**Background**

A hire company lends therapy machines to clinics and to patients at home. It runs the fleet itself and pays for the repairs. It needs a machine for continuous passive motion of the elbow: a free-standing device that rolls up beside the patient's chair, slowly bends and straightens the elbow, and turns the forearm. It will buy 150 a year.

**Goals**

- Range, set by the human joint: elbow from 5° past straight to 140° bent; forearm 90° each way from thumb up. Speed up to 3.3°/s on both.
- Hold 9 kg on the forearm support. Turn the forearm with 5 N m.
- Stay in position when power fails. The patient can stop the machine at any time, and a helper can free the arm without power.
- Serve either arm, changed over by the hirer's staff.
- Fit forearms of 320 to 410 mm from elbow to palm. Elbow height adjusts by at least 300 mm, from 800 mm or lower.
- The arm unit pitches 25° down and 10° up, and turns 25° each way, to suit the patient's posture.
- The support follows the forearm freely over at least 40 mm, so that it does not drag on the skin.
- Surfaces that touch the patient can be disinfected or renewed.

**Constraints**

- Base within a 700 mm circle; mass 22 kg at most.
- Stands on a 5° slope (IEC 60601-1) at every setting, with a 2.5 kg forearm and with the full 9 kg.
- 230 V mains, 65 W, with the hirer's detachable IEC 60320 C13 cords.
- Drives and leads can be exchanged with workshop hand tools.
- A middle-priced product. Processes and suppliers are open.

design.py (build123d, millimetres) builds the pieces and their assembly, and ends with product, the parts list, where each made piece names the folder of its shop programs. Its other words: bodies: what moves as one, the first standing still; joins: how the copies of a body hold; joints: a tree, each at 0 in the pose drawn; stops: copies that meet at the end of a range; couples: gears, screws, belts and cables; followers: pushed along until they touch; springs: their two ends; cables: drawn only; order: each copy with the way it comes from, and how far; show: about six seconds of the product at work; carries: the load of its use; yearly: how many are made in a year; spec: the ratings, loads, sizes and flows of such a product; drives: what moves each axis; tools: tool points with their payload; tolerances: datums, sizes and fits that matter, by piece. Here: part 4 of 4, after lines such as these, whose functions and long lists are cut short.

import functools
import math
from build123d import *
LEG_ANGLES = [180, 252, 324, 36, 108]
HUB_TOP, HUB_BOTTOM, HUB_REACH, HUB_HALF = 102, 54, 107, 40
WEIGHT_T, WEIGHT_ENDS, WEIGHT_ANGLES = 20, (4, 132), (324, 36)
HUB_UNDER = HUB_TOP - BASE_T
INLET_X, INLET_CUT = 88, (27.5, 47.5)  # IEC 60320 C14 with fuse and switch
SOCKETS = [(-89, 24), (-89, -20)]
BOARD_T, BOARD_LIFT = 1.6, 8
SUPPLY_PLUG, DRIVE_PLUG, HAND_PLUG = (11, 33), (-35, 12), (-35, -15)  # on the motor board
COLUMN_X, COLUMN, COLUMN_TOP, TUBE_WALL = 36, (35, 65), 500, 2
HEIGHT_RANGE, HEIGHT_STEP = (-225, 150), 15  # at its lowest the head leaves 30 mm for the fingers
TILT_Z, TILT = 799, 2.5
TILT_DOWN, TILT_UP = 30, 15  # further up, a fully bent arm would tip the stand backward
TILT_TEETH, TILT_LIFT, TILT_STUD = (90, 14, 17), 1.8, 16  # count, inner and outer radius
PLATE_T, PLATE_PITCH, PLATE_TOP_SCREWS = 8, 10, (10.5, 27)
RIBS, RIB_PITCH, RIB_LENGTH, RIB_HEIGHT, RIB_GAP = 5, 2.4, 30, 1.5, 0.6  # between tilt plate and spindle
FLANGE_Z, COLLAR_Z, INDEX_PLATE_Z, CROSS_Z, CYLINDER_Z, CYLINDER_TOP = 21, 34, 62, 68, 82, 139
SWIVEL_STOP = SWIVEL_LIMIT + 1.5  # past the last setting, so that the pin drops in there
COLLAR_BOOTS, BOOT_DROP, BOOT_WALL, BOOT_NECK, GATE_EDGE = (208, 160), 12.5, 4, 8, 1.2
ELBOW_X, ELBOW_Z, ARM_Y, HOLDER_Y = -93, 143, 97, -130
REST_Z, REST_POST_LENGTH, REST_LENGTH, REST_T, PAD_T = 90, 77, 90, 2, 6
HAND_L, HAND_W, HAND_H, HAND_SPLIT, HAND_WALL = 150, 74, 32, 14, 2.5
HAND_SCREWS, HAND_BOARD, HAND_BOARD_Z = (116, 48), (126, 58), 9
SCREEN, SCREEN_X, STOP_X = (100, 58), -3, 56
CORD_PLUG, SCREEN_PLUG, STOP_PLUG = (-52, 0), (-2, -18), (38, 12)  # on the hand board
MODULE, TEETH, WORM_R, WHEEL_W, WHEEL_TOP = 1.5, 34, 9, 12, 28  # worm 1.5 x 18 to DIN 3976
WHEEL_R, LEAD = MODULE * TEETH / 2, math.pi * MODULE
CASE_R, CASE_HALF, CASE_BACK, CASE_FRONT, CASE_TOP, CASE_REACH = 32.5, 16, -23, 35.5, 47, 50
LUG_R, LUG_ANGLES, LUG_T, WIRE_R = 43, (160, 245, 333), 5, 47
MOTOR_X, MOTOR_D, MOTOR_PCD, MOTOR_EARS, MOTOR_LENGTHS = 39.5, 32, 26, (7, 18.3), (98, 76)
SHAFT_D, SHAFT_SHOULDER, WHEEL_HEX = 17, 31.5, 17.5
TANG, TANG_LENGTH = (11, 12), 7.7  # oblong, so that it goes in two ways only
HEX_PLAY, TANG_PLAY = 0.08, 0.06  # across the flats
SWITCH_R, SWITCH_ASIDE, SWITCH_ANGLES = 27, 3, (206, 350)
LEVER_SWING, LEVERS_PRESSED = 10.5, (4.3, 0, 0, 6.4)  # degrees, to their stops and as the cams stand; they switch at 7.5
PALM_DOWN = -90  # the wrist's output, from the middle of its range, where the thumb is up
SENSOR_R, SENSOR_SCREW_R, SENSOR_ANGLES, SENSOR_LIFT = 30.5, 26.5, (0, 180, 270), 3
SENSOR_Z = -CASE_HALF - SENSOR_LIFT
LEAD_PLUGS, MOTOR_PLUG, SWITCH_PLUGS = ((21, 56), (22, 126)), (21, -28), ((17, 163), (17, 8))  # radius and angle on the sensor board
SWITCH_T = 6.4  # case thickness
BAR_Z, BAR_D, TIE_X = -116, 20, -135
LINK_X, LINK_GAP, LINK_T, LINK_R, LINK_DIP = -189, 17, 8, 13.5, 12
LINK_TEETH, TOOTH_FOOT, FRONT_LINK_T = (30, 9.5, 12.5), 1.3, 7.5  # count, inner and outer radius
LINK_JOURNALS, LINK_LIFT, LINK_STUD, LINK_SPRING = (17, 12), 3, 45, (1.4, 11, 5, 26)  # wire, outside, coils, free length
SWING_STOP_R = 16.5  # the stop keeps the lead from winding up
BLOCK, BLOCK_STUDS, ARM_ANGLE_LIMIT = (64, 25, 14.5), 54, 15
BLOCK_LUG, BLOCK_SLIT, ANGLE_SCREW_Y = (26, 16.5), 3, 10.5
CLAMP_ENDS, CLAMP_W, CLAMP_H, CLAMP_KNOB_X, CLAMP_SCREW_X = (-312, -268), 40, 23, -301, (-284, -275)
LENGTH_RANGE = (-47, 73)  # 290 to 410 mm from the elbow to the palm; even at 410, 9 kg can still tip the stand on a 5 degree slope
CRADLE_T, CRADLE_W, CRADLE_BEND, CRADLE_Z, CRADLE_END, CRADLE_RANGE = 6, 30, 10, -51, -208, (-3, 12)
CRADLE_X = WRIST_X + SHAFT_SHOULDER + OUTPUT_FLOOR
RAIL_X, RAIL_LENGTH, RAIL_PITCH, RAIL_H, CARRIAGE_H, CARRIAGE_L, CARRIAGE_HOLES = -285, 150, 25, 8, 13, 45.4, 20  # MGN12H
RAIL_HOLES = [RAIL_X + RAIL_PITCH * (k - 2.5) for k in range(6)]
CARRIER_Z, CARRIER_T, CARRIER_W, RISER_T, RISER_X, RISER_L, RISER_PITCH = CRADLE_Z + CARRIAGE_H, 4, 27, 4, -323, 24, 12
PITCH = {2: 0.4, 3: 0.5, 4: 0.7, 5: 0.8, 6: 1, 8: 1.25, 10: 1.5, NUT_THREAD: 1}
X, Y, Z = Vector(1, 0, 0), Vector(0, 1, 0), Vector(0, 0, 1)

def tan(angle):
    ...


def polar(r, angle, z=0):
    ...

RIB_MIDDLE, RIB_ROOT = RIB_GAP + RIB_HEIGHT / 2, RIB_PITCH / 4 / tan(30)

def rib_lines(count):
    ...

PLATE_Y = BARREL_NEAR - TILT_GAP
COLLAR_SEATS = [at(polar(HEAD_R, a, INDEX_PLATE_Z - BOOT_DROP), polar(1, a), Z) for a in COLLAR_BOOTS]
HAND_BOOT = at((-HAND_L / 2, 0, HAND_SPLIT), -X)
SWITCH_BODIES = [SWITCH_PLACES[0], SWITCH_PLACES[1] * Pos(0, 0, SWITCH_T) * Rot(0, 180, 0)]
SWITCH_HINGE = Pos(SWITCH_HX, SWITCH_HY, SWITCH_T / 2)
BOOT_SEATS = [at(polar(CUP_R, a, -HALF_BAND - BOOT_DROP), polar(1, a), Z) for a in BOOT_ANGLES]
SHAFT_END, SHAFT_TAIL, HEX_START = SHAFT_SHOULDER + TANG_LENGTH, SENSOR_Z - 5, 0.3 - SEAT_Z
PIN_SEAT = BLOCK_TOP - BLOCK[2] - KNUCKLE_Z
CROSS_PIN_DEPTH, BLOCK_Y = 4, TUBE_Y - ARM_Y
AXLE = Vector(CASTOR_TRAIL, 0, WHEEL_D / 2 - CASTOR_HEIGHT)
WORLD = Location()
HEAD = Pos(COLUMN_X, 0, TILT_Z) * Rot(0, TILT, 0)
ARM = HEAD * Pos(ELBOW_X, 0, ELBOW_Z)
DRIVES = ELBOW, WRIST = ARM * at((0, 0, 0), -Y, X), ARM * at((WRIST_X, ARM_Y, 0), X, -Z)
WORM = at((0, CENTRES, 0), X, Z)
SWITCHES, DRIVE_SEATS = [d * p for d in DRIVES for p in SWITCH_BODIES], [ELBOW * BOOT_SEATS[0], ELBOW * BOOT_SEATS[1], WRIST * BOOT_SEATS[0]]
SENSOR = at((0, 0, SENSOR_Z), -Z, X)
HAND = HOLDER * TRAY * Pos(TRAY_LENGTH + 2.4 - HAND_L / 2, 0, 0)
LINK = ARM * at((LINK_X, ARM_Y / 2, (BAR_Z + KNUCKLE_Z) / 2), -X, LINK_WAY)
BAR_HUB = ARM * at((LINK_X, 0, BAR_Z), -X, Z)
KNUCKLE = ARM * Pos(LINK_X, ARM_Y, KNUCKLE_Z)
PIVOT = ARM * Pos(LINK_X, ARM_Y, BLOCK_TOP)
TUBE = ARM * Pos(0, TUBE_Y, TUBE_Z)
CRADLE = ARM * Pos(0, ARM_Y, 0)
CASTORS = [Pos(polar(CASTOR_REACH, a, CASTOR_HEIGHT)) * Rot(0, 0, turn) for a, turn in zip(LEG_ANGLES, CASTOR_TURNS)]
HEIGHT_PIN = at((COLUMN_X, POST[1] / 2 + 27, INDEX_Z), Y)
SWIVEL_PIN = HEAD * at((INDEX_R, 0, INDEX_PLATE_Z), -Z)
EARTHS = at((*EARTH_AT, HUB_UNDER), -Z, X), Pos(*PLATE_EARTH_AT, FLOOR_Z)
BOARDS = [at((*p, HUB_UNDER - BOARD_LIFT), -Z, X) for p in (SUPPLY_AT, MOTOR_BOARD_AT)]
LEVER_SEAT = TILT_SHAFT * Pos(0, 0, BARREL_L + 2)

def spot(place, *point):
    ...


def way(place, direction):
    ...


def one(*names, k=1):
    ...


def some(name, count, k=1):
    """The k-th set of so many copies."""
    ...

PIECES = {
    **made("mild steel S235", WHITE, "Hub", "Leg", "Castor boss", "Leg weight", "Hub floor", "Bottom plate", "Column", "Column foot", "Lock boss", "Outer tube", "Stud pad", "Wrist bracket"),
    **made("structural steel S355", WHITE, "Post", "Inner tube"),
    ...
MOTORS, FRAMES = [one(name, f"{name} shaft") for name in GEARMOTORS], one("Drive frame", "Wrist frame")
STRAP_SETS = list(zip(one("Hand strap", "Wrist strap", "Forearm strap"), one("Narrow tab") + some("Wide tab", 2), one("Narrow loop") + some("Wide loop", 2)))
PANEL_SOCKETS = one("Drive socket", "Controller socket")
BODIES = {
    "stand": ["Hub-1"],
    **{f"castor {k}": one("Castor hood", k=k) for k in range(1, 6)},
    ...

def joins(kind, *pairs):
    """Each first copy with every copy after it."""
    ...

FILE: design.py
JOINS = [
    *joins("weld", ["Hub-1", *some("Leg", 5), "Hub floor-1", *some("Board stud", 8), "Earth stud-1"], ["Bottom plate-1", "Earth stud-2"], *zip(some("Leg", 5), some("Castor boss", 5)),
           *[(f"Leg-{LEG_ANGLES.index(a) + 1}", weight) for a, weight in zip(WEIGHT_ANGLES, some("Leg weight", 2))], one("Column", "Column foot", "Lock boss"), one("Rest post", "Arm rest"),
           one("Drop bracket", "Bar"), ["Outer tube-1", *some("Stud pad", 2)], *zip(some("Stud pad", 2), some("Block stud", 2)), one("Inner tube", "Wrist bracket")),
    *joins("press", ["Post slider-1", *some("Slider pin", 2)], one("Post plug", "Plug pin"), *[[piece, *some("Wrist dowel", 2)] for piece in one("Wrist bracket", "Wrist frame")],
           ["Spindle-1", "Tilt stop pin-1", *some("Index dowel", 2)],
           one("Index plate", "Swivel stop pin"), one("Hub pin", "Bar", "Bar hub"), one("Rear link", "Swing stop pin"), one("Length clamp", "Nut pin"),
           one("Knuckle pin", "Knuckle hub", "Pivot pin"), one("Pivot pin", "Cross pin"), ["Output shaft-1", "Elbow cam-1"], ["Output shaft-2", "Wrist cam-1"],
           *[one(*names, k=k) for k in (1, 2) for names in (("Output shaft", "Front bearing inner ring", "Rear bearing inner ring"), ("Worm", "Near bearing inner ring", "Far bearing inner ring"),
                                                            ("Case lid", "Front bearing outer ring"), ("Gear case", "Rear bearing outer ring", "Far bearing outer ring", "Sealing disc"))]),
    # The tube plugs hold by their ribs, the mains plug by its contacts' springs, and each cap's tether by its stretched ring
    *joins("press", one("Inner tube", "Inner tube plug"), one("Outer tube", "Outer tube plug"), one("Mains inlet", "Mains plug"), *zip(some("Dust cap", 2), PANEL_SOCKETS)),
    *joins("snap", one("Hub", "Mains inlet"), one("Hand upper shell", "Stop key")),
    *joins("glue", one("Hub", "Rating plate"), one("Post", "Post plug"), one("Outer tube", "Length clamp"), one("Arm rest", "Rest pad", "Arm strap"), one("Splint shell", "Splint liner", "Cuff liner"),
           one("Hand upper shell", "Touch screen")),
    *joins("solder", *[one("Sensor board", "Potentiometer", k=k) for k in (1, 2)]),
    *joins("tie", one("Column tie", "Column"), one("Bar tie", "Bar")),
    *joins("stake", *[[rivet, piece] for k, (strap, tab, _) in enumerate(STRAP_SETS, 1) for name, piece in (("Strap rivet", strap), ("Tab rivet", tab)) for rivet in some(name, 2, k)]),
    *joins("rests", one("Hand lower shell", "Holder"), one("Lead connector", "Collar")),
]


def joint(name, kind, on, moves, place, axis, limits=None, holds=None, **more):
    return {"name": name, "type": kind, "on": on, "moves": moves, "at": spot(place), "axis": way(place, axis), **({"range": list(limits)} if limits else {}), **({"holds_by": holds} if holds else {}), **more}


ELBOW_RANGE, WRIST_RANGE, HEIGHT_PIN_TRAVEL, SWIVEL_PIN_TRAVEL = (-5, 140), (0, -2 * PALM_DOWN), 6, 5
TILT_RANGE, SWIVEL_RANGE, ARM_ANGLE_RANGE = (-TILT_DOWN - TILT, TILT_UP - TILT), (-SWIVEL_STOP, SWIVEL_STOP), (-ARM_ANGLE_LIMIT, ARM_ANGLE_LIMIT)
SPLINT_RANGE = (RAIL_HOLES[0] + 2.75 - RISER_X + RISER_L / 2, RAIL_HOLES[-1] - 3 - RAIL_X - CARRIAGE_L / 2)
REST_RANGE = (CYLINDER_Z - REST_Z, 40)
BLOCK_SWEEPS = [math.degrees(math.asin(LINK_R / math.hypot(PIN_SEAT, y)) + math.atan2(y, PIN_SEAT)) for y in (BLOCK_LUG[1], BLOCK[1] / 2 - BLOCK_Y)]
ROLL_RANGE = (BLOCK_SWEEPS[0] - 270 - LINK_DIP, 90 - LINK_DIP - BLOCK_SWEEPS[1])
PIN_SWEEP = math.degrees(math.asin(4 / SWING_STOP_R))
SWING_RANGE = (LINK_DIP - 90 + PIN_SWEEP, LINK_DIP + 270 - PIN_SWEEP)
UNLOCKED = {"link screw": 360 * LINK_LIFT / PITCH[6], "link lift": LINK_LIFT}
LEVER_TURN = 360 * TILT_LIFT / PITCH[8]
# For the other arm: undo the link screw, swing by 204 and roll by -204, turn the output block half a turn on its shaft, and move rest and holder across the bar.
JOINTS = [
    *[joint(f"castor {k}", "hinge", "stand", f"castor {k}", c, Z) for k, c in enumerate(CASTORS, 1)],
    *[joint(f"wheel {2 * k - i}", "hinge", f"castor {k}", f"wheel {2 * k - i}", c * Pos(AXLE), Y) for k, c in enumerate(CASTORS, 1) for i in (1, 0)],
    joint("height pin", "slide", "stand", "height pin", HEIGHT_PIN, Z, (0, HEIGHT_PIN_TRAVEL), one("Height pin", "Height pin body")),
    joint("height", "slide", "stand", "post", Pos(COLUMN_X, 0, COLUMN_TOP), Z, HEIGHT_RANGE, one("Height pin", "Post"), after={"height pin": HEIGHT_PIN_TRAVEL}),
    joint("tilt", "turn-slide", "post", "neck", HEAD, Y, holds=one("Tilt plate", "Tilt block"), range={"slide": [-TILT_LIFT, 0], "turn": list(TILT_RANGE)},
          after={"tilt lever": LEVER_TURN, "tilt.slide": -TILT_LIFT}),
    joint("tilt lever", "screw", "neck", "tilt lever", LEVER_SEAT, Z, (0, 360 * TILT_STUD / PITCH[8]), pitch=PITCH[8], comes_out=True),
    joint("swivel pin", "slide", "neck", "swivel pin", SWIVEL_PIN, Z, (0, SWIVEL_PIN_TRAVEL), one("Swivel pin", "Swivel pin body")),
    joint("swivel", "hinge", "neck", "head", HEAD * Pos(0, 0, CROSS_Z), Z, SWIVEL_RANGE, one("Swivel pin", "Cross bar"), after={"swivel pin": SWIVEL_PIN_TRAVEL}),
    joint("rest height", "slide", "head", "arm rest", HEAD * Pos(0, ARM_Y, CYLINDER_Z), Z, REST_RANGE, one("Rest knob", "Rest post"), comes_out=True),
    joint("elbow", "hinge", "head", "crank", ELBOW, -Z, ELBOW_RANGE),
    joint("elbow worm", "hinge", "head", "elbow worm", ELBOW * WORM, Z),
    joint("link screw", "screw", "links", "link screw", LINK, Z, (0, UNLOCKED["link screw"]), pitch=PITCH[6]),
    joint("link lift", "slide", "links", "front link", LINK, Z, (0, LINK_LIFT), one("Link screw", "Front link"), after={"link screw": UNLOCKED["link screw"]}),
    joint("side swing", "hinge", "crank", "links", BAR_HUB, -Z, SWING_RANGE, one("Front link", "Bar hub"), after=UNLOCKED),
    joint("side roll", "hinge", "links", "knuckle", KNUCKLE, X, ROLL_RANGE, one("Front link", "Knuckle hub"), after=UNLOCKED),
    joint("arm angle", "hinge", "knuckle", "outer arm", PIVOT, Z, ARM_ANGLE_RANGE, one("Pivot block", "Pivot pin")),
    joint("forearm length", "slide", "outer arm", "inner arm", TUBE * Pos(CLAMP_KNOB_X, 0, 0), -X, LENGTH_RANGE, one("Clamp nut", "Inner tube")),
    joint("forearm rotation", "hinge", "inner arm", "wrist output", WRIST, Z, WRIST_RANGE),
    joint("wrist worm", "hinge", "inner arm", "wrist worm", WRIST * WORM, Z),
    *[joint(f"limit {k}", "hinge", body, f"limit {k}", p * SWITCH_HINGE, -Z, (-pressed, LEVER_SWING - pressed))
      for k, (body, p, pressed) in enumerate(zip(2 * ["head"] + 2 * ["inner arm"], SWITCHES, LEVERS_PRESSED), 1)],
    joint("splint height", "slide", "wrist output", "cradle", CRADLE * Pos(CRADLE_X, 0, 0), Z, CRADLE_RANGE, one("Output washer", "Splint bracket")),
    joint("splint slide", "slide", "cradle", "splint", CRADLE * Pos(RAIL_X, 0, CRADLE_Z), X, SPLINT_RANGE, "hand"),
]
STOPS = [{"joint": name, "at": limit, "between": pair} for name, limits, pairs in (
    ("height", HEIGHT_RANGE, [one("Post slider", "Column foot"), one("Post slider", "Guide bush")]),
    ("tilt.turn", TILT_RANGE, 2 * [one("Tilt stop pin", "Tilt block")]),
    ("swivel", SWIVEL_RANGE, 2 * [one("Cross bar", "Swivel stop pin")]),
    ("rest height", REST_RANGE, [one("Arm rest", "Cross bar")]),
    ("link screw", (0, UNLOCKED["link screw"]), [one("Link screw", "Front link"), one("Link nut", "Rear link")]),
    ("link lift", (0, LINK_LIFT), [one("Front link", "Bar hub"), one("Front link", "Link screw")]),
    ("side swing", SWING_RANGE, 2 * [one("Swing stop pin", "Hub pin")]),
    ("side roll", ROLL_RANGE, 2 * [one("Pivot block", "Rear link")]),
    ("arm angle", ARM_ANGLE_RANGE, 2 * [one("Pivot block", "Cross pin")]),
    ("forearm length", LENGTH_RANGE, [one("Inner tube", "Nut pin"), one("Inner tube", "Length knob")]),
    ("splint height", CRADLE_RANGE, 2 * [one("Splint bracket", "Splint lever")]),
    ("splint slide", SPLINT_RANGE, [one("Carrier", "Front stop screw"), one("Carriage", "Stop sleeve")]),
) for limit, pair in zip(limits, pairs)]


def cable(d, finish, *runs):
    """Each run is a body, a place and points in it; a point's way is that of its neighbours, unless it has one of its own."""
    points = [(body, Vector(spot(place, *p[:3])), Vector(way(place, p[3])) if len(p) > 3 else None) for body, place, *route in runs for p in route]
    ways = [w or (points[min(i + 1, len(points) - 1)][1] - p).normalized() + (p - points[max(i - 1, 0)][1]).normalized() if 0 < i < len(points) - 1 else w for i, (_, p, w) in enumerate(points)]
    return {"d": d, "finish": finish, "through": [[body, list(p), list(w.normalized())] for (body, p, _), w in zip(points, ways)]}


def coil(route, r, pitch):
    """Quarter turns of a coiled cord about a hanging line."""
    line = Edge.make_spline([Vector(p) for p in route])
    count = 4 * round(line.length / pitch)
    return [(*(line @ (i / count) + polar(r, 90 * i)), polar(2 * math.pi * r, 90 * i + 90) + line % (i / count) * pitch) for i in range(count + 1)]


def through_boot(body, seat, inward=True):
    points = [(0, 0, 19, -Z), (0, 0, -BOOT_WALL - 2.5, -Z)] if inward else [(0, 0, -BOOT_WALL - 2.5, Z), (0, 0, 19, Z)]
    return body, seat, *points


def at_plug(body, d, plug, out=1, aside=0):
    """The mouth of a connector on a drive's sensor board."""
    return body, d * SENSOR * Rot(0, 0, plug[1]), (plug[0] + 2, aside, BOARD_T + 2.6, X * out)


def drive_wires(body, d, motor_length):
    """From the sensor board to both limit switches, and to the gearmotor and its encoder."""
    low = SENSOR_Z - BOARD_T - 2.4
    switches = [cable(1, "blue pvc", at_plug(body, d, plug, aside=-0.6 * s), (body, d * Rot(0, 0, a), (SENSOR_R + 1, 0.6 * s, low, X), (WIRE_R, s, -13, Z), (WIRE_R, s, CASE_HALF - 4, Z)),
                      (body, d * place, (5 * s * hand, -12.5, SWITCH_T / 2), (8 * s * hand, -8.5, SWITCH_T / 2, X * s * hand + Y)))
                for a, plug, place, hand in zip(SWITCH_ANGLES, SWITCH_PLUGS, SWITCH_BODIES, (1, -1)) for s in (-1, 1)]
    motor = [cable(1.2, colour, at_plug(body, d, MOTOR_PLUG, aside=1.25 * s), (body, d * Pos(0, 0, 1.3 * s), (32, 9, low), (42, 8.5, -14), (56, 10, -10, X), (MOTOR_X + motor_length - 26, 13, -9, X), (MOTOR_X + motor_length - 6, 21.5, -7.5, X + Y)))
             for colour, s in (("red pvc", -1), ("grey pvc", 0), ("black pvc", 1))]
    return switches + motor


WHITE_LEAD, BLACK_LEAD = "white pvc", "black rubber"
PLUG_TOP, CONTACTS, SOCKET_FOOT, SUPPLY_Z = HUB_TOP + 50, HUB_TOP + 13, HUB_TOP - 15, HUB_UNDER - BOARD_LIFT - 7
COIL = coil([(15, -47, 752), (7, -47, 680), (-6, -47, 601), (-17, -47, 504), (-31, -47, 406), (-51, -47, 338), (-65, -47, 314)], 6.3, 10)
CABLES = [
    cable(7, BLACK_LEAD, ("stand", WORLD, (INLET_X, 13.5, PLUG_TOP, Z), (109, 12, 188), (165, 10, 199), (218, 10, 166), (240, 10, 115), (214, -5, 45), (166, -40, 4), (104, -67, 4), (70, -21, 4), (120, 20, 4),
                          (237, -10, 12), (345, 14, 4), (420, 60, 4, X + Y))),
    cable(2, "brown pvc", ("stand", WORLD, (INLET_X - 7, -14, 73, -Y), (66, -36, 76), (36, -47, SUPPLY_Z), (9, -47, SUPPLY_Z, -X))),
    cable(2, "blue pvc", ("stand", WORLD, (INLET_X + 7, -14, 73, -Y), (74, -42, 76), (40, -55, SUPPLY_Z), (9, -55, SUPPLY_Z, -X))),
    cable(2, "green pvc", ("stand", WORLD, (INLET_X, 18, 74, Y), (95, 29, 74), (97, 31, 86)), ("stand", EARTHS[0], (15, 0, 6, -X))),
    # long enough to lay the cover beside the hub
    cable(2, "green pvc", ("stand", WORLD, (INLET_X, 18, 72, Y), (80, 42, 72), (50, 66, 76), (10, 84, 88), (-40, 80, 90), (-54, 70, 80), (-36, 65, 72), (-4, 65, 72), (8, 70, 66)), ("stand", EARTHS[1], (15, 0, 6, -X))),
    *[cable(2, colour, ("stand", BOARDS[0], (-36, y, 7, -X), (-46, y - 8, 12), (-40, y - 18, 22), (-10, y - 19, 24)), ("stand", BOARDS[1], (SUPPLY_PLUG[0] + y, SUPPLY_PLUG[1] + 3, 6, -Y - Z)))
      for colour, y in (("red pvc", -2.5), ("black pvc", 2.5))],
    *[cable(3, "grey pvc", ("stand", WORLD, (*socket, CONTACTS, -Z), (*socket, SOCKET_FOOT, -Z), (socket[0] + 2, socket[1] + aside, SOCKET_FOOT - drop)), ("stand", BOARDS[1], (plug[0] - 6, plug[1], 14), (*plug, 7, -Z)))
      for socket, plug, aside, drop in zip(SOCKETS, (DRIVE_PLUG, HAND_PLUG), (-8, 14), (11, 18))],
    # 940 long: at full height and tilt its ends are 870 apart
    cable(5, WHITE_LEAD, ("stand", WORLD, (*SOCKETS[0], CONTACTS, Z), (*SOCKETS[0], PLUG_TOP, Z), (-75, 28, 195), (-26, 56, 229), (31, 84, 236), (8, 94, 272), (-68, 62, 356), (-115, 2, 444), (-84, -48, 524)),
          ("post", WORLD, (-78, -72, 613), (-97, -56, 706), (-87, -26, 756), (-54, 14, 813)), through_boot("neck", HEAD * COLLAR_SEATS[1])),
    cable(5, WHITE_LEAD, through_boot("neck", HEAD * COLLAR_SEATS[0], False), ("neck", WORLD, (-24, -28, 818), (-50, -20, 798), (-72, -5, 828)), ("head", WORLD, (-48, 12, 858), (-18, 18, 862)),
          through_boot("head", ELBOW * BOOT_SEATS[0]), at_plug("head", ELBOW, LEAD_PLUGS[0], -1)),
    # 525 long from the tie to the wrist drive, which at full forearm length are 435 apart
    cable(5, WHITE_LEAD, at_plug("head", ELBOW, LEAD_PLUGS[1]), through_boot("head", ELBOW * BOOT_SEATS[1], False),
          ("head", WORLD, (-120, 22, 862), (-103, 24, 815), (-82, 16, 771)), ("crank", WORLD, (-96, 8, 724), (-133, 4, 710), (-168, 0, 750), (-176, 0, 805)),
          ("crank", ARM, (TIE_X, 0, BAR_Z - BAR_D / 2 - 3, -X)), ("crank", WORLD, (-221, -10, 821), (-276, -55, 816)), ("outer arm", WORLD, (-364, -125, 828)),
          ("inner arm", WORLD, (-442, -140, 841), (-492, -105, 856), (-519, -40, 879), (-532, 15, 902)), through_boot("inner arm", WRIST * BOOT_SEATS[0]),
          at_plug("inner arm", WRIST, LEAD_PLUGS[0], -1)),
    *drive_wires("head", ELBOW, MOTOR_LENGTHS[0]), *drive_wires("inner arm", WRIST, MOTOR_LENGTHS[1]),
    cable(5, BLACK_LEAD, ("head", HAND, (*CORD_PLUG, HAND_SPLIT + 1, -X)), through_boot("head", HAND * HAND_BOOT, False), ("head", WORLD, (15, -46, 935), (22, -47, 878)), ("post", WORLD, (28, -47, 815), (12, -50, 775)),
          ("post", WORLD, *COIL[:len(COIL) // 2]), ("stand", WORLD, *COIL[len(COIL) // 2:], (-80, -38, 261), (-90, -26, 205), (*SOCKETS[1], PLUG_TOP, -Z), (*SOCKETS[1], CONTACTS, -Z))),
    cable(1, "amber plastic", ("head", HAND, (*SCREEN_PLUG, HAND_BOARD_Z + BOARD_T + 2, Z), (SCREEN_PLUG[0] + 6, SCREEN_PLUG[1], HAND_H - 5.2, Z))),
    *[cable(1.2, "red pvc", ("head", HAND * Pos(0, s, 0), (*STOP_PLUG, HAND_BOARD_Z + BOARD_T + 4, X), (STOP_X - 3, 0, HAND_H - 13, X + Z))) for s in (-3, -1, 1, 3)],
]


def put(copies, side=None, travel=None, place=WORLD, **more):
    copies = [copies] if isinstance(copies, str) else list(copies)
    return {"put": copies, **({"from": way(place, side), "travel": travel} if side else {}), **more}


def group(name, steps, side, travel, place=WORLD, **more):
    """Built aside, then put in."""
    return [{"group": name, "steps": steps}, put("@" + name, side, travel, place, **more)]


def drive_screws(k, side):
    """The screws of drive k's rear (0) or front (1) cover."""
    return some("Rim screw", 3, 2 * k - 1 + side) + one("Short rim screw", "Tip screw", k=2 * k - 1 + side)


def drive_order(k, name, cam):
    """Its rear stays open for the leads."""
    d, bearing = DRIVES[k - 1], lambda which: one(f"{which} bearing inner ring", f"{which} bearing outer ring", k=k)
    go = lambda copies, side, travel, **more: put(one(copies, k=k) if isinstance(copies, str) else copies, side, travel, d, **more)
    return [
        put(one("Gear case", k=k)), go(bearing("Rear"), Z, 35), go(bearing("Far"), X, 60),
        *group(f"{name} shaft", [put(one("Output shaft", k=k)), go("Worm wheel", -Z, 35)], Z, 45, d),
        *group(f"{name} worm", [put(one("Worm", k=k)), go(bearing("Near"), X, 14)], X, 60, d, lead=LEAD, at=spot(d * WORM)), go("Sealing disc", -X, 24), go("Worm nut", X, 10),
        *group(f"{name} motor", [put(MOTORS[k - 1]), go("Motor plate", -X, 20), go(some("Motor screw", 4, k), -X, 16)], X, 20, d), go(some("Plate screw", 2, k), X, 14),
        *group(f"{name} lid", [put(one("Case lid", k=k)), go(bearing("Front"), -Z, 14)], Z, 36, d), go(some("Lid screw", 3, k), Z, 12), go([cam], Z, 22),
        go(some("Sensor spacer", 3, k), -Z, 10), *group(f"{name} sensor", [put(one("Sensor board", k=k)), go(one("Potentiometer", "Potentiometer rotor", k=k), -Z, 6)], -Z, 10, d),
        go(some("Sensor screw", 3, k), -Z, 14), go([FRAMES[k - 1]], Z, 50), go(some("Case screw", 3, k), -Z, 22),
        *[go(one("Limit switch", "Switch lever", "Switch terminals", k=2 * k - i), Z, 24) for i in (1, 0)], go(some("Switch screw", 4, k), Z, 14),
        go("Front cover", Z, 36), go(drive_screws(k, 1) + some("Face screw", 2, k), Z, 32),
    ]


def close_drive(k, cover, leads):
    """With the leads plugged in, the cover slides on over their gates and boots."""
    d = DRIVES[k - 1]
    return [*[put([f"{name}-{n}" for n in leads], -Z, 12, d) for name in ("Drive gate", "Drive boot")], put(cover, -Z, 25, d), put(drive_screws(k, 0), -Z, 32, d)]


ORDER = [
    put("Hub-1"), *[put(leg, polar(1, a), 20) for leg, a in zip(some("Leg", 5), LEG_ANGLES)], put(some("Castor boss", 5) + some("Leg weight", 2) + some("Board stud", 8) + one("Earth stud"), -Z, 50),
    put("Hub floor-1", -Z, 20), put("Rating plate-1", Z, 5),
    *[put(one("Castor stem", "Castor hood", k=k) + some("Castor wheel", 2, k), -Z, 25) for k in range(1, 6)],
    put(one("Mains inlet", "Mains rocker"), Z, 36), put(PANEL_SOCKETS, Z, 20), put(some("Socket nut", 2), -Z, 50), put(some("Dust cap", 2), Z, 14),
    *[put(copy, -Z, 50) for copy in ("Earth nut-1", "Earth tag-1", "Earth nut-2")],
    put(one("Power supply", "Motor board"), -Z, 45), put(some("Board screw", 8), -Z, 45),
    *group("column", [put("Column-1"), put("Column foot-1", -Z, 10), put("Lock boss-1", Y, 10)], Z, 50), put(some("Column bolt", 2), -Z, 16),
    *group("post", [put("Post-1"), put("Post slider-1", -Z, 16), put(some("Slider pin", 2), X, 34)], Z, 210),
    *group("guide", [put("Guide bush-1"), put("Pressure pad-1", Y, 8)], Z, 310),
    *[put(f"Bush screw-{k}", X * s, 8) for k, s in ((1, -1), (2, 1))], put(one("Height pin body", "Height pin"), Y, 30),
    *group("tilt block", [put("Tilt block-1"), put("Post plug-1", -Z, 8), put(some("Plug bolt", 2), -Z, 54), put(one("Gas spring tube", "Gas spring rod"), -Z, 12)], Z, 710),
    put("Plug pin-1", X, 28), put("Rod nut-1", -Z, 10),
    *group("cover", [put("Bottom plate-1"), *[put(copy, Z, 14) for copy in ("Earth stud-2", "Earth nut-3", "Earth tag-2", "Earth nut-4")]], -Z, 20), put(some("Bottom screw", 6), -Z, 12),
    *group("tilt shaft", [put("Tilt shaft-1"), put("Tilt plate-1", -Y, 8), put(some("Shaft screw", 3), -Y, 20)], -Y, 38), put("Tilt washer-1", Y, 8), put("Tilt lever-1", Y, 22),
    {"group": "spindle", "steps": [put("Spindle-1"), put(some("Index dowel", 2), Z, 72, HEAD), put("Tilt stop pin-1", -Z, 14, HEAD)]},
    put("@spindle", path=[way(HEAD, Y * 2.5), way(HEAD, Z * 20)]), put(some("Spindle screw", 2), -Y, 24), put("Collar-1", Z, 96, HEAD),
    # both white leads, finished and plugged together, are laid into the open collar
    put("Lead connector-1", Z, 30, HEAD), put(some("Collar boot", 2), Z, 20, HEAD), put(some("Collar gate", 2), Z, 14, HEAD),
    *group("index plate", [put("Index plate-1"), put("Swivel stop pin-1", Z, 14, HEAD), put(one("Swivel pin body", "Swivel pin"), -Z, 14, HEAD)], Z, 92, HEAD),
    *group("head", [*drive_order(1, "elbow", "Elbow cam-1"), put(some("Head spacer", 2), -Z, 60, HEAD), put("Head cylinder-1", -Z, 60, HEAD),
                    put("Cross bar-1", -Z, 20, HEAD), put(some("Head bolt", 2), -Z, 90, HEAD)], Z, 62, HEAD), put("Retaining screw-1", Y, 24, HEAD), put("Lock screw-1", Y, 12, HEAD),
    *close_drive(1, "Elbow rear cover-1", (1, 2)),
    *group("arm rest", [put("Arm rest-1"), put("Rest post-1", -Z, 8, HEAD), put("Rest pad-1", Z, 30, HEAD), put("Arm strap-1", -X, 36, HEAD)], Z, 75, HEAD), put("Rest knob-1", Y, 14, HEAD),
    put("Holder post-1", Z, 28, HEAD), put("Holder set screw-1", X, 10, HEAD), put("Holder-1", Z, 12, HEAD), put("Holder screw-1", Z, 85, HEAD),
    *group("crank", [put("Drop bracket-1"), put("Bar-1", -X, 12, ARM)], -Y, 55, ARM), put("Heavy washer-1", -Y, 6), put("Output screw-1", -Y, 16),
    *group("rear link", [put("Rear link-1"), put("Swing stop pin-1", -X, 10, ARM)], -X, 40, ARM), put("Bar hub-1", -X, 40, ARM), put("Hub pin-1", -Z, 28, ARM),
    *group("knuckle", [put("Knuckle hub-1"), put("Pivot pin-1", Z, 28, ARM), put("Knuckle pin-1", -X, 36, ARM), put("Pivot block-1", Z, 18, ARM), put("Cross pin-1", -Y, 40), put("Angle screw-1", X, 28, ARM)], -X, 50, ARM),
    put("Link spring-1", -X, 22, ARM), put("Front link-1", -X, 14, ARM), put("Link screw-1", -X, 48, ARM), put("Link nut-1", X, 12, ARM),
    *group("outer arm", [put("Outer tube-1"), put(some("Stud pad", 2), -Z, 8, ARM), put(some("Block stud", 2), -Z, 8, ARM), put("Length clamp-1", -X, 26, ARM), put(some("Clamp set screw", 2), Z, 8, ARM),
                         put("Outer tube plug-1", X, 12, ARM)], Z, 24, ARM),
    put(some("Block nut", 2), -Z, 10, ARM),
    *group("inner arm", [put("Inner tube-1"), put("Wrist bracket-1", -X, 30, ARM), put("Clamp nut-1", X, 195, ARM), put("Inner tube plug-1", -X, 14, ARM)], -X, 190, ARM),
    put("Nut pin-1", -Z, 14, ARM), put("Length knob-1", -Z, 16, ARM),
    *group("wrist drive", drive_order(2, "wrist", "Wrist cam-1"), Y, 70, ARM), put(some("Wrist screw", 2) + some("Wrist dowel", 2), -Y, 20),
    *close_drive(2, "Wrist rear cover-1", (3,)), put("Output block-1", X, 12, ARM),
    *group("cradle", [put("Splint bracket-1"), put(one("Rail", "Carriage"), Z, 8, ARM), *[put(some("Rail screw", 2, k), Z, 16, ARM, aside={"Carriage-1": way(ARM, X * shift)}) for k, shift in ((1, 22), (2, -22))],
                      put(one("Front stop sleeve", "Stop sleeve"), Z, 8, ARM), put(one("Front stop screw", "Stop screw"), Z, 20, ARM),
                      put("Carrier-1", Z, 8, ARM), put(some("Carrier screw", 4), Z, 10, ARM), put("Riser-1", Z, 8, ARM), put("Spine-1", Z, 8, ARM), put(some("Riser screw", 2), Z, 16, ARM)], X, 20, ARM),
    put("Output washer-1", X, 6, ARM), put("Splint lever-1", X, 24, ARM),
    put("Splint shell-1", Z, 12, ARM), put(some("Shell screw", 2) + one("Cuff screw"), Z, 16, ARM), put("Cuff washer-1", -Z, 8, ARM), put("Cuff nut-1", -Z, 8, ARM),
    *[step for k, (strap, tab, loop) in enumerate(STRAP_SETS, 1) for step in (*group(f"buckle {k}", [put(loop), put(tab, in_place="threaded")], -Y, 12), put(strap, in_place="threaded"))],
    put(some("Tab rivet", 6), -Y, 12), put(some("Strap rivet", 6), Y, 12), put("Splint liner-1", X, 190, ARM), put("Cuff liner-1", X, 80, ARM),
    {"group": "controller", "steps": [put("Hand upper shell-1"), put("Touch screen-1", Z, 8, HAND), put("Stop key-1", Z, 16, HAND), put("Hand board-1", -Z, 8, HAND), put("Hand boot-1", -Z, 10, HAND),
                                      put("Hand lower shell-1", -Z, 12, HAND), put(some("Hand screw", 4), -Z, 24, HAND)]},
    put("@controller", path=[way(HAND, X * -10), way(HAND, Z * 45)]),
    put(one("Drive plug", "Controller plug", "Mains plug"), Z, 20), put(one("Column tie", "Bar tie"), in_place="tied"),
]


def held(within, points):
    """Plane faces, each by a point on it, that are held closer than usual."""
    return {"features": [{"at": list(p), "place": within} for p in points]}


def flats(across):
    return [polar(across / 2, a) for a in range(30, 360, 60)]


def rib_flanks(hole):
    """A point (x, z) on each flank. The screws' holes cut the middle ones in three."""
    lines = [z + side * RIB_PITCH / 4 for z in rib_lines(RIBS) for side in (-1, 1)]
    cut = [z for z in lines if abs(z - PLATE_TOP_SCREWS[1]) + RIB_HEIGHT / 2 * tan(30) < hole / 2]
    return [(0, z) for z in lines] + [(side * (RIB_LENGTH / 2 - 1), z) for z in cut for side in (-1, 1)]


TOLERANCES = {
    # The flats that carry the torque are finished in one pass and gauged; the gear maker broaches the wheel's hexagon to this drawing.
    "Output shaft": held(0.015, flats(WHEEL_HEX) + [polar(TANG[k % 2] / 2, 90 * k, SHAFT_END - TANG_LENGTH / 2) for k in range(4)]),
    "Worm wheel": held(0.035, flats(WHEEL_HEX + HEX_PLAY)),
    # One cutter takes all the grooves of a piece in one set-up, so that the five ribs bear together.
    "Spindle": held(0.015, [(x, PLATE_Y + RIB_MIDDLE, z) for x, z in rib_flanks(5)]),
    "Tilt plate": held(0.015, [(x, z, -RIB_MIDDLE) for x, z in rib_flanks(5.5)]),
    "together": [["Wrist bracket", "Wrist frame"]],
}

product = {
    "name": "Elbow rehabilitation motion device",
    "yearly": 150,
    "pieces": PIECES,
    "bodies": BODIES,
    "joins": JOINS,
    "joints": JOINTS,
    "stops": STOPS,
    "couples": [{"follows": "elbow worm", "drive": "elbow", "ratio": -TEETH, "between": one("Worm", "Worm wheel")},
                {"follows": "wrist worm", "drive": "forearm rotation", "ratio": TEETH, "between": one("Worm", "Worm wheel", k=2)}],
    "followers": [{"joint": f"limit {k}", "between": [f"Switch lever-{k}", cam], "toward": -1} for k, cam in enumerate(2 * ["Elbow cam-1"] + 2 * ["Wrist cam-1"], 1)],
    "springs": [{"copy": "Link spring-1", "from": ["links", spot(LINK, 0, 0, -LINK_GAP / 2)], "to": ["front link", spot(LINK, 0, 0, LINK_GAP / 2 + TOOTH_FOOT)]}],
    # The bridges' current limits hold the gearmotors to 3.8 and 0.6 N m; the greased worms multiply by 34 at 40%, and lock themselves.
    "drives": [{"joint": "elbow", "by": MOTORS[0], "rated": 50, "peak": 50, "speed": 3.3, "brake": False},
               {"joint": "forearm rotation", "by": MOTORS[1], "rated": 5, "peak": 7.5, "speed": 3.3, "brake": False}],
    "tools": [{"on": "Splint shell-1", "at": spot(CRADLE, -200, 0, 0), "payload_kg": 9}],
    "carries": [{"on": one("Rest pad", "Splint liner"), "newtons": 90}],
    # Mains, 100 to 240 V: cord, fused and switched inlet, brown and blue wires to the supply; green wires earth hub and bottom plate, each by its own stud.
    # 24 V, 2.7 A: supply to the motor board, fused there at 1.5 A. 5 V, 0.5 A and 3.3 V, 0.1 A: regulators on the motor board and the hand board.
    # Both gearmotors (limited to 0.64 A and 0.15 A): an H-bridge each on the motor board, by the white lead to the sensor boards, then red and black wires.
    # The processor sets both limits, from zero up and in either direction: what the arm's weight drew at that angle in a teaching stroke, plus the patient's load level. A watchdog zeroes them if it hangs.
    # Limit switches: blue wires; each opens its motor's line, with a diode on the sensor board to back away.
    # Potentiometers (3.3 V) and Hall encoders (5 V, grey leads): by the white lead to the motor board's inputs.
    # Controller: 24 V and RS-485 by the coiled cord. Its stop key latches open two lines of that cord: one enables the bridges, the other holds the relay that feeds them 24 V.
    "cables": CABLES,
    "order": ORDER,
    "tolerances": TOLERANCES,
    "show": [{"move": {"elbow": 70, "forearm rotation": 90, "splint slide": -4}, "seconds": 1.5}, {"move": {"elbow": 140, "forearm rotation": 180, "splint slide": -8}, "seconds": 1.3},
             {"move": {"elbow": 60, "forearm rotation": 90, "splint slide": 6}, "seconds": 1.5}, {"move": {"elbow": -5, "forearm rotation": 0, "splint slide": 16}, "seconds": 1.3},
             {"move": {"elbow": 0, "splint slide": 0}, "seconds": 0.4}],
    "spec": {"grams": 17600, "volts": 230, "watts": 65},
}
